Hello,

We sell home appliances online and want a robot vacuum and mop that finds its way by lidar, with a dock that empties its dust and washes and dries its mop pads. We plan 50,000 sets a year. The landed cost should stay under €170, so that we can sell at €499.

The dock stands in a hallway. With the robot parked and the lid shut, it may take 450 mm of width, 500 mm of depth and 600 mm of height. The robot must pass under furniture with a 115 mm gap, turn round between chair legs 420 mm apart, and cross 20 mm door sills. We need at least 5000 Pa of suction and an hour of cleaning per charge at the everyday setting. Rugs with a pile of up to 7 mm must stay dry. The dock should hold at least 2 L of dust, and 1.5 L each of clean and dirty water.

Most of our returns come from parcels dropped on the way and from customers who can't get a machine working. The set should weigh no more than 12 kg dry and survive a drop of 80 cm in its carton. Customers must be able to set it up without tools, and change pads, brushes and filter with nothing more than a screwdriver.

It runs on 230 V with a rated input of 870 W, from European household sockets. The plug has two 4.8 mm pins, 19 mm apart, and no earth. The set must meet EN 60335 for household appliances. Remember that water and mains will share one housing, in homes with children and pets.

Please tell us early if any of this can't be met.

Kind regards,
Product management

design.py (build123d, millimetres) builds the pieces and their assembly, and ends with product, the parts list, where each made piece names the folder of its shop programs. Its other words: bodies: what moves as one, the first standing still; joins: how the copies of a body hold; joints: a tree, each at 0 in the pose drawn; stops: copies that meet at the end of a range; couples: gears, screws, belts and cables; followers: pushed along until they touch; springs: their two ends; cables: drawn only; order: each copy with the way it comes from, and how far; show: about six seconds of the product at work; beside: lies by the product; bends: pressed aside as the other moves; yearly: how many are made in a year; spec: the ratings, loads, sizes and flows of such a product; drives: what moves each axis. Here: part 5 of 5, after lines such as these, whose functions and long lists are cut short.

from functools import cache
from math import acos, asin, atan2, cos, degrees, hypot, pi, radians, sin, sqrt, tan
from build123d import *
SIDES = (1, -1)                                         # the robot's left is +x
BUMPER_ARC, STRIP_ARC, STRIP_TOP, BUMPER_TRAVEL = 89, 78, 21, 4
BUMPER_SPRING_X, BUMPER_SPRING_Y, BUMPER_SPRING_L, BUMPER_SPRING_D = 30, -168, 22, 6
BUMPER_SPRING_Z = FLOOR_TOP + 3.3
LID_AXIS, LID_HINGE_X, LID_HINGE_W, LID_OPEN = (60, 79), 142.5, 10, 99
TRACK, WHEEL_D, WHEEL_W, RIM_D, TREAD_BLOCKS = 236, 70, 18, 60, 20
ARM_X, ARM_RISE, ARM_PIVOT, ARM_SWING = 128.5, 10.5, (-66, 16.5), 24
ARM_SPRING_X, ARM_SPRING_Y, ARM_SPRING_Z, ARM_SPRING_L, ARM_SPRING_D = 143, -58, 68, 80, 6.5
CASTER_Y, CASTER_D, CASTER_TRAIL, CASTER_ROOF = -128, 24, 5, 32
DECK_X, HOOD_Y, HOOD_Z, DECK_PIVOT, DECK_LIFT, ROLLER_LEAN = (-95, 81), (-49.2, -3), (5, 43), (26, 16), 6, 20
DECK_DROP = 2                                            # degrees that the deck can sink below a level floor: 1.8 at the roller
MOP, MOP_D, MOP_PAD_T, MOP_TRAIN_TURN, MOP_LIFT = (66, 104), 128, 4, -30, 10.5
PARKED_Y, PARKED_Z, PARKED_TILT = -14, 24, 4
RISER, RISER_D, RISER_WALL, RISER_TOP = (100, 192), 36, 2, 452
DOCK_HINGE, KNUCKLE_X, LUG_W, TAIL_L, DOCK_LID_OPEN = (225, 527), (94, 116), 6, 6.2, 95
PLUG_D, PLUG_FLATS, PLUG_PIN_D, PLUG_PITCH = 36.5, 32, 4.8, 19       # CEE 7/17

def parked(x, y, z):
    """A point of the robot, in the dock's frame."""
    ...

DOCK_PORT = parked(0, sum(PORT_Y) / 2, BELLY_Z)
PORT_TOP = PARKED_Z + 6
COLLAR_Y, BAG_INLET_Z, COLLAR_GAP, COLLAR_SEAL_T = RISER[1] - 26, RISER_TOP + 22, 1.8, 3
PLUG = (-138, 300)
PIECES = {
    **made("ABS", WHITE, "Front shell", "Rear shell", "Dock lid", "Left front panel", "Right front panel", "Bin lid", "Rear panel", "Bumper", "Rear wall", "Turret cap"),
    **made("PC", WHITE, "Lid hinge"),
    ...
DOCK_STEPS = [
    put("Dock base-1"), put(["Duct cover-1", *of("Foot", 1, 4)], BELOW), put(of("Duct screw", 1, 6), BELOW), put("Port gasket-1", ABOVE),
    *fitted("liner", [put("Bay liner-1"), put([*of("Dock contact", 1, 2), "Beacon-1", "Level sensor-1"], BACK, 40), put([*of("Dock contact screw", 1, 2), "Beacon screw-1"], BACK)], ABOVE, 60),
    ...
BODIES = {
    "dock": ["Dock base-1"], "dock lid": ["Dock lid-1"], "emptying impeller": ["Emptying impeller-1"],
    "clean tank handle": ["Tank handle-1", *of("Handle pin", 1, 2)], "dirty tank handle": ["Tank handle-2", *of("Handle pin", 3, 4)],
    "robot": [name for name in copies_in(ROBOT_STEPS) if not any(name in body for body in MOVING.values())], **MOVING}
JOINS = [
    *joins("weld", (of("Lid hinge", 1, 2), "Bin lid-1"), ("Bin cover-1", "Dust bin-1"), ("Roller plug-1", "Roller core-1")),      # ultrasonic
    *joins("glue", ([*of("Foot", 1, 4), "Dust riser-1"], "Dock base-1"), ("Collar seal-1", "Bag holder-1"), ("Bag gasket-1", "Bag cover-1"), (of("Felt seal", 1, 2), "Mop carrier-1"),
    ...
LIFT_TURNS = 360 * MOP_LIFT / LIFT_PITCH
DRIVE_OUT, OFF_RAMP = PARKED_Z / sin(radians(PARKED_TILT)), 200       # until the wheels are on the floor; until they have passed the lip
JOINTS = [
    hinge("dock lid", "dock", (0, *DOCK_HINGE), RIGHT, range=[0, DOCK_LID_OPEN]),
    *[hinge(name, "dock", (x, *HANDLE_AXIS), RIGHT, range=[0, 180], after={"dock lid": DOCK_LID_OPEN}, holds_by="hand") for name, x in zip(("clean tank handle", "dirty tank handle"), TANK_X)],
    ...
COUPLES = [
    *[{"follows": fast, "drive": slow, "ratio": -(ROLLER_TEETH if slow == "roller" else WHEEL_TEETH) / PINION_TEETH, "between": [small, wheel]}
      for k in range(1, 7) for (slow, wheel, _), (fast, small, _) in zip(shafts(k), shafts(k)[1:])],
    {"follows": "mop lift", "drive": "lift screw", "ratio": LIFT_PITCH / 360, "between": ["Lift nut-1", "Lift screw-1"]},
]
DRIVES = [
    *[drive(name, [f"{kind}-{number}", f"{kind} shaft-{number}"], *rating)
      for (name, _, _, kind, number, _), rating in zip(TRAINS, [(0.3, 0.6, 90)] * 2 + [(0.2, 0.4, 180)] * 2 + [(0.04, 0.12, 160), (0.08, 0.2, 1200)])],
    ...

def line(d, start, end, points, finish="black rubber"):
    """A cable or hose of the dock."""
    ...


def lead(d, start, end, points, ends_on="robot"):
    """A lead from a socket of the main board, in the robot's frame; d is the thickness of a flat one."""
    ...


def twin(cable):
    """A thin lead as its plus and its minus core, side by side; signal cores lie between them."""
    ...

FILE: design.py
# Robot rails: 14.4 V from the protected 8-cell pack, 8 A at the peak; 5 V 1.5 A from a TPS5430; 3.3 V 0.5 A from an AMS1117.
#   The power key or the dock's voltage starts the TPS5430, and the controller holds it on; after a long press, or on a low pack, it lets go, and the robot is off.
#   Wheel motors (0.4 A, held to 0.7 A) and lift motor (held to 0.3 A): DRV8871 bridges; their Hall encoders come back in the same leads. The lift homes slowly on its lower stop and then counts.
#   Mop motors (0.5 A each), side brush motor (0.15 A) and roller motor (1.3 A): MOSFET switches, each with a shunt; at twice its current the motor is cut. Fan (3.8 A): its own driver, set by PWM.
#   Navigation module, lidar and obstacle module: a switched 5 V, and serial lines. Cliff and wall sensors, docking transceivers, drop and bumper switches: 3.3 V and the controller's pins.
#   Speaker: PAM8302. Charging: 20 V from the contacts through a 3 A fuse to a MAX1873, 1 A to 16.8 V. There are no brakes; either key, or a wheel that hangs 26 mm, stops all motors.
# Dock rails: 230 V 4 A from the cord, over a T6.3 A fuse in the live core, to the supply and, through the relay, to the emptying motor; 20 V 3.6 A from the supply to the dock board,
#   whose MOSFETs switch the contacts, both pumps, the blower, the heater and the relay's coil; 5 V for the beacon; 3.3 V for three level sensors and the bag sensor.
#   The board feels the robot by the contacts' voltage and current, and takes its orders by infrared. No water is fed while the tray or the dirty tank is full or the clean tank empty or out. The heater is off while the emptying motor runs.
CABLES = [
    lead(2.4, (0, 1, 0), (0, 0, -1), [(82, -86, 69.5), (83, -77, 66.5), (84.5, -73, 57)]),  # battery socket
    lead(2.4, (0, 0, -1), (-0.5, 0.4, 1), [(84.5, -72, 45), (84.5, -70.5, 29), (85, -74.5, 19.5), (85, -82, 16.5), (85, -89.5, 19.5), (84.5, -92.5, 28),
         (79, -86, 45)]),  # the pack's own lead, long enough to unplug it from below
    *twin(lead(1, (1, 0, 0), (0.5, 0.3, -1), [(102, -114, 69.5), (108.5, -110.5, 66.5), (102, -97.5, 60), (99, -91.5, 61), (104, -57.7, 57.8)], "left arm")),  # left wheel motor and encoder
    *twin(lead(1, (-1, 0, 0), (-0.5, 0.3, -1), [(-102, -114, 69.5), (-99.5, -81.5, 62.5), (-94.5, -78, 63), (-104, -57.7, 57.8)], "right arm")),  # right wheel motor and encoder
    lead(2.4, (0, 1, 0), (0.3, 1, 0.2), [(28, -97, 69.5), (35, -83.5, 69), (41.4, -42.5, 65.3)], "deck"),  # roller motor
    *twin(lead(1.2, (0, 1, 0), (0, 1, 0), [(-16, -97, 69.5), (-20.5, -81.5, 55.5), (-12.5, -75.5, 55.5), (15, -51, 55), (-52, -33.5, 57), (-73, -63.5, 60), (-61, -75, 60),
         (-46, -69, 59.5)])),  # lidar, with a loop that lets it be plugged in before the top cover is lowered
    *twin(lead(1.1, (0, -1, 0), (-1, 0, 0), [(8, -153, 69.5), (27.5, -163.5, 65.5), (32.5, -159, 56.5), (24, -155, 50)])),  # obstacle module
    *twin(lead(1, (0, -1, 0), (-0.9, 0.5, 0), [(-14, -153, 69.5), (-23.5, -159, 65.5), (-41.3, -141.3, 63.4)])),  # side brush motor
    lead(3.2, (0, 1, 0), (1, -0.2, 0), [(66, -86, 69.5), (25.5, -52, 53.5), (-83.5, -19, 55.5), (-45, 91.5, 31), (-17, 103, 28)]),  # suction fan
    *twin(lead(1.2, (0, 1, 0), (-0.9, -0.5, 0), [(-64.5, -86, 69.5), (-84, 0.5, 66.5), (-84, 56, 64.5), (-106.8, 80.5, 63.4)], "mop carrier")),  # right mop motor
    *twin(lead(1.2, (0, 1, 0), (0.9, -0.5, 0), [(-60.5, -86, 69.5), (-59.5, -55.5, 54), (4, -35.5, 49.5), (25, -25.5, 58.5), (43, -21.5, 72), (81.5, -19, 72.5),
         (106.8, 80.5, 63.4)], "mop carrier")),  # left mop motor
    *twin(lead(1.2, (0, 1, 0), (0.5, 1, 0), [(-76, -86, 69.5), (-86, -75, 67.5), (-89, -7, 60.5), (-72.5, 82, 61), (-34.5, 127, 62),
         (-2, 145, 62)], "mop carrier")),  # lift motor and encoder
    *twin(lead(0.7, (1, 0, 0), (-1, 0, -0.6), [(102, -107, 69.5), (106, -105.5, 67.5), (103, -100, 62), (96.5, -18, 72.5), (100.5, 45, 66), (165.5, 28, 47.5), (161.5, 11.5, 43),
         (160, -26, 29.5), (157.5, -31, 14.5)])),  # left drop switch
    *twin(lead(0.7, (-1, 0, 0), (1, 0, -0.6), [(-102, -107, 69.5), (-102, -87, 63.5), (-94, -71, 62), (-89, -18, 61.5), (-101.5, 45.5, 62), (-165.5, 27, 44), (-161.5, 11.5, 40),
         (-160, -26, 29.5), (-157.5, -31, 14.5)])),  # right drop switch
    *twin(lead(0.8, (0, -1, 0), (-1, -0.14, 0), [(22, -153, 69.5), (24.5, -159, 65.5), (37.5, -110, 19), (34, -139.5, 15.5), (31.9, -153.6, 17.1)])),  # left front cliff sensor
    *twin(lead(0.8, (0, -1, 0), (0, -1, 0), [(26, -153, 69.5), (41, -158.5, 55.5), (81.5, -63, 68.5), (92, -52, 73), (97.5, -18, 74), (93.5, 24.5, 74.5), (96.5, 38, 73),
         (153.5, 41.5, 27), (157.5, 32, 18), (157.5, 25, 17)])),  # left side cliff sensor
    *twin(lead(0.8, (0, -1, 0), (1, -0.14, 0), [(-23, -153, 69.5), (-27, -158, 61.5), (-37.5, -112.5, 16.5), (-34, -139.5, 15), (-31.9, -153.6, 17.1)])),  # right front cliff sensor
    *twin(lead(0.8, (0, -1, 0), (0, -1, 0), [(-26, -153, 69.5), (-25.5, -156, 51), (-34, -123, 62.5), (-62, -80.5, 53.5), (-64.5, -59.5, 52), (-82.5, -6.5, 51.5), (-83.5, 15, 51),
         (-94.5, 39.5, 45), (-156.5, 37.5, 22), (-157.5, 32, 18), (-157.5, 25, 17)])),  # right side cliff sensor
    *twin(lead(0.8, (0, -1, 0), (0.1, -1, 0), [(-29, -153, 69.5), (-31, -158.5, 63.5), (-37, -117.5, 58), (-82, -23.5, 60.5), (-99.5, 44.5, 58), (-165.5, 29, 55.5), (-162.5, 13.5, 59),
         (-164, -8.6, 61)])),  # wall sensor
    *twin(lead(0.8, (0, 1, 0), (0.5, 1, 0), [(-96, -86, 69.5), (-94, -57.5, 68.5), (-66.5, 115, 60), (-25, 164, 60)])),  # right docking transceiver
    *twin(lead(0.8, (0, 1, 0), (-1, 0.6, 0), [(-92, -86, 69.5), (-80, 67, 68.5), (-18.5, 129.5, 64.5), (30.5, 154.5, 55), (28, 166, 62)])),  # left docking transceiver
    *twin(lead(0.8, (0, 1, 0), (0.4, 1, 0), [(-88, -86, 69.5), (-43, 112.5, 69), (-15, 127, 70.5), (67.8, 141.4, 54)])),  # speaker
    lead(1.5, (0, 1, 0), (0, 0.6, -1), [(94.5, -86, 69.5), (94.5, -8.5, 67.5), (91, 6, 65.5), (51, 137, 49), (44, 151, 35.5)]),  # charging contact, plus
    lead(1.5, (0, 1, 0), (-1, 0.2, -0.6), [(92.5, -86, 69.5), (97, -13.5, 73.5), (30.5, 121, 69.5), (-18.5, 142, 72), (-25, 152.5, 63), (-30, 154.5, 39),
         (-41, 151, 35.8)]),  # charging contact, minus
    line(7, (0, 1, 0), (0, 0, 1), [(0, 152, 38), (0, 174, 38), (-29, 214.5, 38), (-65.5, 212.5, 89), (-7, 189, 449)], "white rubber"),  # wash tray to the dirty tank
    line(5, (0, 0, 1), (0, 0, -1), [(-104, 189, 498), (-104, 184.6, 508.6), (-104, 174, 513), (-104, 163.4, 508.6), (-104, 159, 498), (-104, 159, 480),
         (-104, 159, 346)], "white rubber"),  # clean tank's dip hose, to the foot valve
    line(6, (0, 0, -1), (0, -1, 0), [(-104, 189, 449), (-32, 131, 233.5)], "white rubber"),  # clean tank to the feed pump
    line(6, (0, 0, -1), (0, -1, 0), [(-33, 189, 449), (-26.5, 184.5, 341), (-4.5, 179, 273.5),
         (14, 131, 233.5)], "white rubber"),  # dirty tank to the air pump, which draws the tray empty
    line(6, (0, 1, 0), (0, -1, 0), [(-20, 131, 233.5), (-68.5, 192.5, 210.5), (-67.5, 201.5, 147.5), (-30, 175.5, 46)], "white rubber"),  # feed pump to the right nozzle
    line(6, (0.35, 0.5, -1), (0, -1, 0), [(-68, 201.5, 150), (31, 213, 51.5), (30, 175.5, 46)], "white rubber"),  # its branch to the left nozzle
    line(6.4, (0, -1, 0), (-1, 0, 0), [(*PLUG, PLUG_FLATS / 2), (-136, 272, 41), (-123, 284, 125), (-110, 283, 203), (-108, 256, 230), (-108, 231, 230), (-115, 207, 226), (-134, 197, 222.5),
         (-150, 197, 222.5)], "white rubber"),  # mains cord, from the plug through the bush to the fuse
    line(5, (0, -1, 0.1), (0, -1, 0), [(-160, 180, 237), (-159, 150, 242), (-158, 94, 243)]),  # fuse to the supply's mains terminals
    line(5, (0.7, 0, 1), (0, 0, -1), [(-104, 58, 250.5), (-88, 58, 259), (-71.5, 58, 250.5), (-68, 58, 238.5)]),  # supply's mains terminals to the relay
    line(5, (0, -1, 0), (1, 0, 0), [(-62.5, 52, 221.8), (-58.5, 32, 221.8), (-42, 25.5, 219.5), (-15, 29, 215.5), (40, 73, 213.5), (50, 81, 213.5),
         (74, 96, 230)]),  # relay to the emptying motor, in one unbroken waterproof sheath
    line(3.4, (0, 0.5, 1), (0, 0, -1), [(-150, 76, 250.5), (-150, 83.5, 257), (-151, 98.5, 254), (-152, 104, 231)]),  # supply to the dock board
    *twin(line(1.2, (0, 0, 1), (0, 0, -1), [(-80, 104, 228), (-79, 100, 249), (-78, 82, 238.5)])),  # relay coil
    line(2.6, (0, 0.3, 1), (1, 0, 0), [(-118.5, 140, 226.5), (-115.5, 146, 234), (-99.5, 158, 231.5), (-75, 170.5, 220), (-24.3, 196, 214)]),  # heater
    *twin(line(1.2, (0, 0.3, 1), (1, 0, 0), [(-113.5, 140, 226.5), (-93, 159, 233.5), (-62, 175, 244), (-26, 194, 240)])),  # blower
    *twin(line(1.2, (0, 0.3, 1), (0, 1, 0), [(-93, 140, 226.5), (-74.5, 156.5, 235), (-50, 149, 237), (-48, 83.5, 241.5), (-40, 63.5, 241), (-26, 70, 238)])),  # feed pump
    *twin(line(1.2, (0, 0.3, 1), (0, 1, 0), [(-89, 140, 226.5), (-69.5, 158, 231), (-47.5, 153.5, 240.5), (0, 63, 243.5), (20, 70, 238)])),  # air pump
    *twin(line(1.2, (0, 0.3, 1), (1, 0, 0), [(-79, 140, 226.5), (-78, 145.5, 230.5), (-77.5, 156, 224), (-79, 168, 217.5), (-80, 181.5, 211.5), (-72, 186, 171), (-51, 179, 140),
         (-15, 177, 96)])),  # beacon and receiver
    line(1.6, (0, 0.3, 1), (0, -1, -1), [(-104.3, 140, 226.5), (-101.5, 146, 232), (-97.5, 155.5, 228.5), (-78.5, 190.5, 202.5), (-17, 179.5, 160), (23, 183, 141),
         (44, 181, 116)]),  # dock contact, plus
    line(1.6, (0, 0.3, 1), (0, -1, -1), [(-101.7, 140, 226.5), (-98.5, 145, 233), (-92.5, 162.5, 222), (-93.5, 188, 210), (-75.5, 193.5, 156.5),
         (-44, 181, 116)]),  # dock contact, minus
    *twin(line(1, (0, 0.3, 1), (0, -1, 0), [(-130, 140, 226.5), (-121.5, 150.5, 234.5), (-121.5, 164.5, 232.5), (-95.5, 196.5, 205.5), (-93.5, 201.5, 171.5), (-88.5, 196, 91.5),
         (-42, 176.5, 28)])),  # wash tray's level sensor
    *twin(line(1, (0, 0.3, 1), (0, -1, 0), [(-141, 140, 226.5), (-135, 140.5, 234.5), (-125, 141, 233.5), (-122, 154, 231), (-126.5, 164, 237.5),
         (-117, 184, 335)])),  # clean tank's level sensor
    *twin(line(1, (0, 0.3, 1), (0, -1, 0), [(-143, 140, 226.5), (-135.5, 145, 232), (-121, 148.5, 228), (-122.5, 169.5, 253), (-56, 220.5, 437.5),
         (-20, 210.4, 486)])),  # dirty tank's level sensor
    *twin(line(1, (0, 0.3, 1), (0, 0, 1), [(-145, 140, 226.5), (-139.5, 139, 236.5), (-130, 136.5, 234), (-115.5, 149, 230), (-110, 155.5, 240), (-92, 156, 263),
         (100, 153, 314.8)])),  # bag sensor
]


def rolled(distance, levelled):
    """The robot so far out of its dock."""
    wheel = degrees(distance / (WHEEL_D / 2))
    return {"travel.slide": distance, "travel.turn": levelled, "left wheel": wheel, "right wheel": wheel, "caster wheel": wheel * WHEEL_D / CASTER_D}


product = {
    "name": "Lidar robot vacuum and mop with self-emptying, pad-washing dock",
    "yearly": 50000,
    "pieces": PIECES,
    "bodies": BODIES,
    "joins": JOINS,
    "joints": JOINTS,
    "couples": COUPLES,
    "drives": DRIVES,
    "followers": [{"joint": f"{name} drop lever", "between": [f"Wheel-drop lever-{k}", f"Arm cover-{k}"], "toward": -1} for k, name in ((1, "left"), (2, "right"))],
    "stops": [{"joint": joint, "at": at, "between": pair} for joint, at, *pair in (
        ("dock lid", 0, "Dock lid-1", "Top rim-1"), ("dock lid", DOCK_LID_OPEN, "Dock lid-1", "Top deck-1"),
        ("left arm", 0, "Arm cover-1", "Chassis-1"), ("left arm", ARM_SWING, "Arm cover-1", "Bottom cover-1"),
        ("right arm", 0, "Arm cover-2", "Chassis-1"), ("right arm", ARM_SWING, "Arm cover-2", "Bottom cover-1"),
        ("deck", -DECK_DROP, "Brush deck-1", "Bottom cover-1"), ("deck", DECK_LIFT, "Brush deck-1", "Chassis-1"),
        ("mop lift", 0, "Mop carrier-1", "Chassis-1"), ("mop lift", MOP_LIFT, "Mop carrier-1", "Top cover-1"),
        ("bumper", 0, "Lower strip-1", "Chassis-1"), ("bumper", BUMPER_TRAVEL, "Lower strip-1", "Chassis-1"),
        ("bin lid", 0, "Bin lid-1", "Top cover-1"), ("bin lid", LID_OPEN, "Lid hinge-1", "Rear panel-1"))],
    "springs": [
        *[{"copy": f"Arm spring-{k}", "from": [arm, list(parked(side * ARM_SPRING_X, ARM_SPRING_Y, ARM_SPRING_Z))],
           "to": ["robot", list(parked(side * ARM_SPRING_X, ARM_SPRING_Y + ARM_SPRING_L, ARM_SPRING_Z))]} for k, arm, side in zip((1, 2), ("left arm", "right arm"), SIDES)],
        *[{"copy": f"Bumper spring-{k}", "from": ["bumper", list(parked(side * BUMPER_SPRING_X, BUMPER_SPRING_Y, BUMPER_SPRING_Z))],
           "to": ["robot", list(parked(side * BUMPER_SPRING_X, BUMPER_SPRING_Y + BUMPER_SPRING_L, BUMPER_SPRING_Z))]} for k, side in zip((1, 2), SIDES)]],
    "bends": [["Throat boot-1", "Dust bin-1"], ["Dock contact-1", "Charging contact-1"], ["Dock contact-2", "Charging contact-2"]],
    "cables": CABLES,       # the white ones in the dock, but for the mains cord, are hoses
    "order": DOCK_STEPS,
    "beside": ["Mains plug-1"],       # the cord is 1.5 m long
    "show": [
        {"move": {"lift screw": LIFT_TURNS, "emptying impeller": 720, "lidar": 180}, "seconds": 0.7},
        {"move": rolled(OFF_RAMP, 0) | {"lidar": 500}, "seconds": 0.9, "steady": True},
        {"move": rolled(DRIVE_OUT, PARKED_TILT) | {"lidar": 720}, "seconds": 0.6, "steady": True},
        {"move": {"lift screw": 0, "lidar": 900}, "seconds": 0.5},
        {"move": {"left mop": 360, "right mop": -360, "side brush": 360, "roller": 720, "fan": 1440, "lidar": 1440, "dock lid": DOCK_LID_OPEN}, "seconds": 1.4, "steady": True},
        {"move": {"lift screw": LIFT_TURNS, "lidar": 1620, "dock lid": 0}, "seconds": 0.6},
        {"move": rolled(OFF_RAMP, 0) | {"lidar": 1840}, "seconds": 0.6, "steady": True},
        {"move": rolled(0, 0) | {"lidar": 2160}, "seconds": 0.9, "steady": True}],
    "spec": {"grams": 10600, "volts": 230, "watts": 870, "hot": {"Dryer heater-1": 70},
             "flows": [{"of": "air", "bar": 0.2, "in": [*DOCK_PORT[:2], PORT_TOP - 3], "out": [RISER[0], COLLAR_Y + 5, BAG_INLET_Z], "bore": 14}]},       # the dust's way to the bag
}
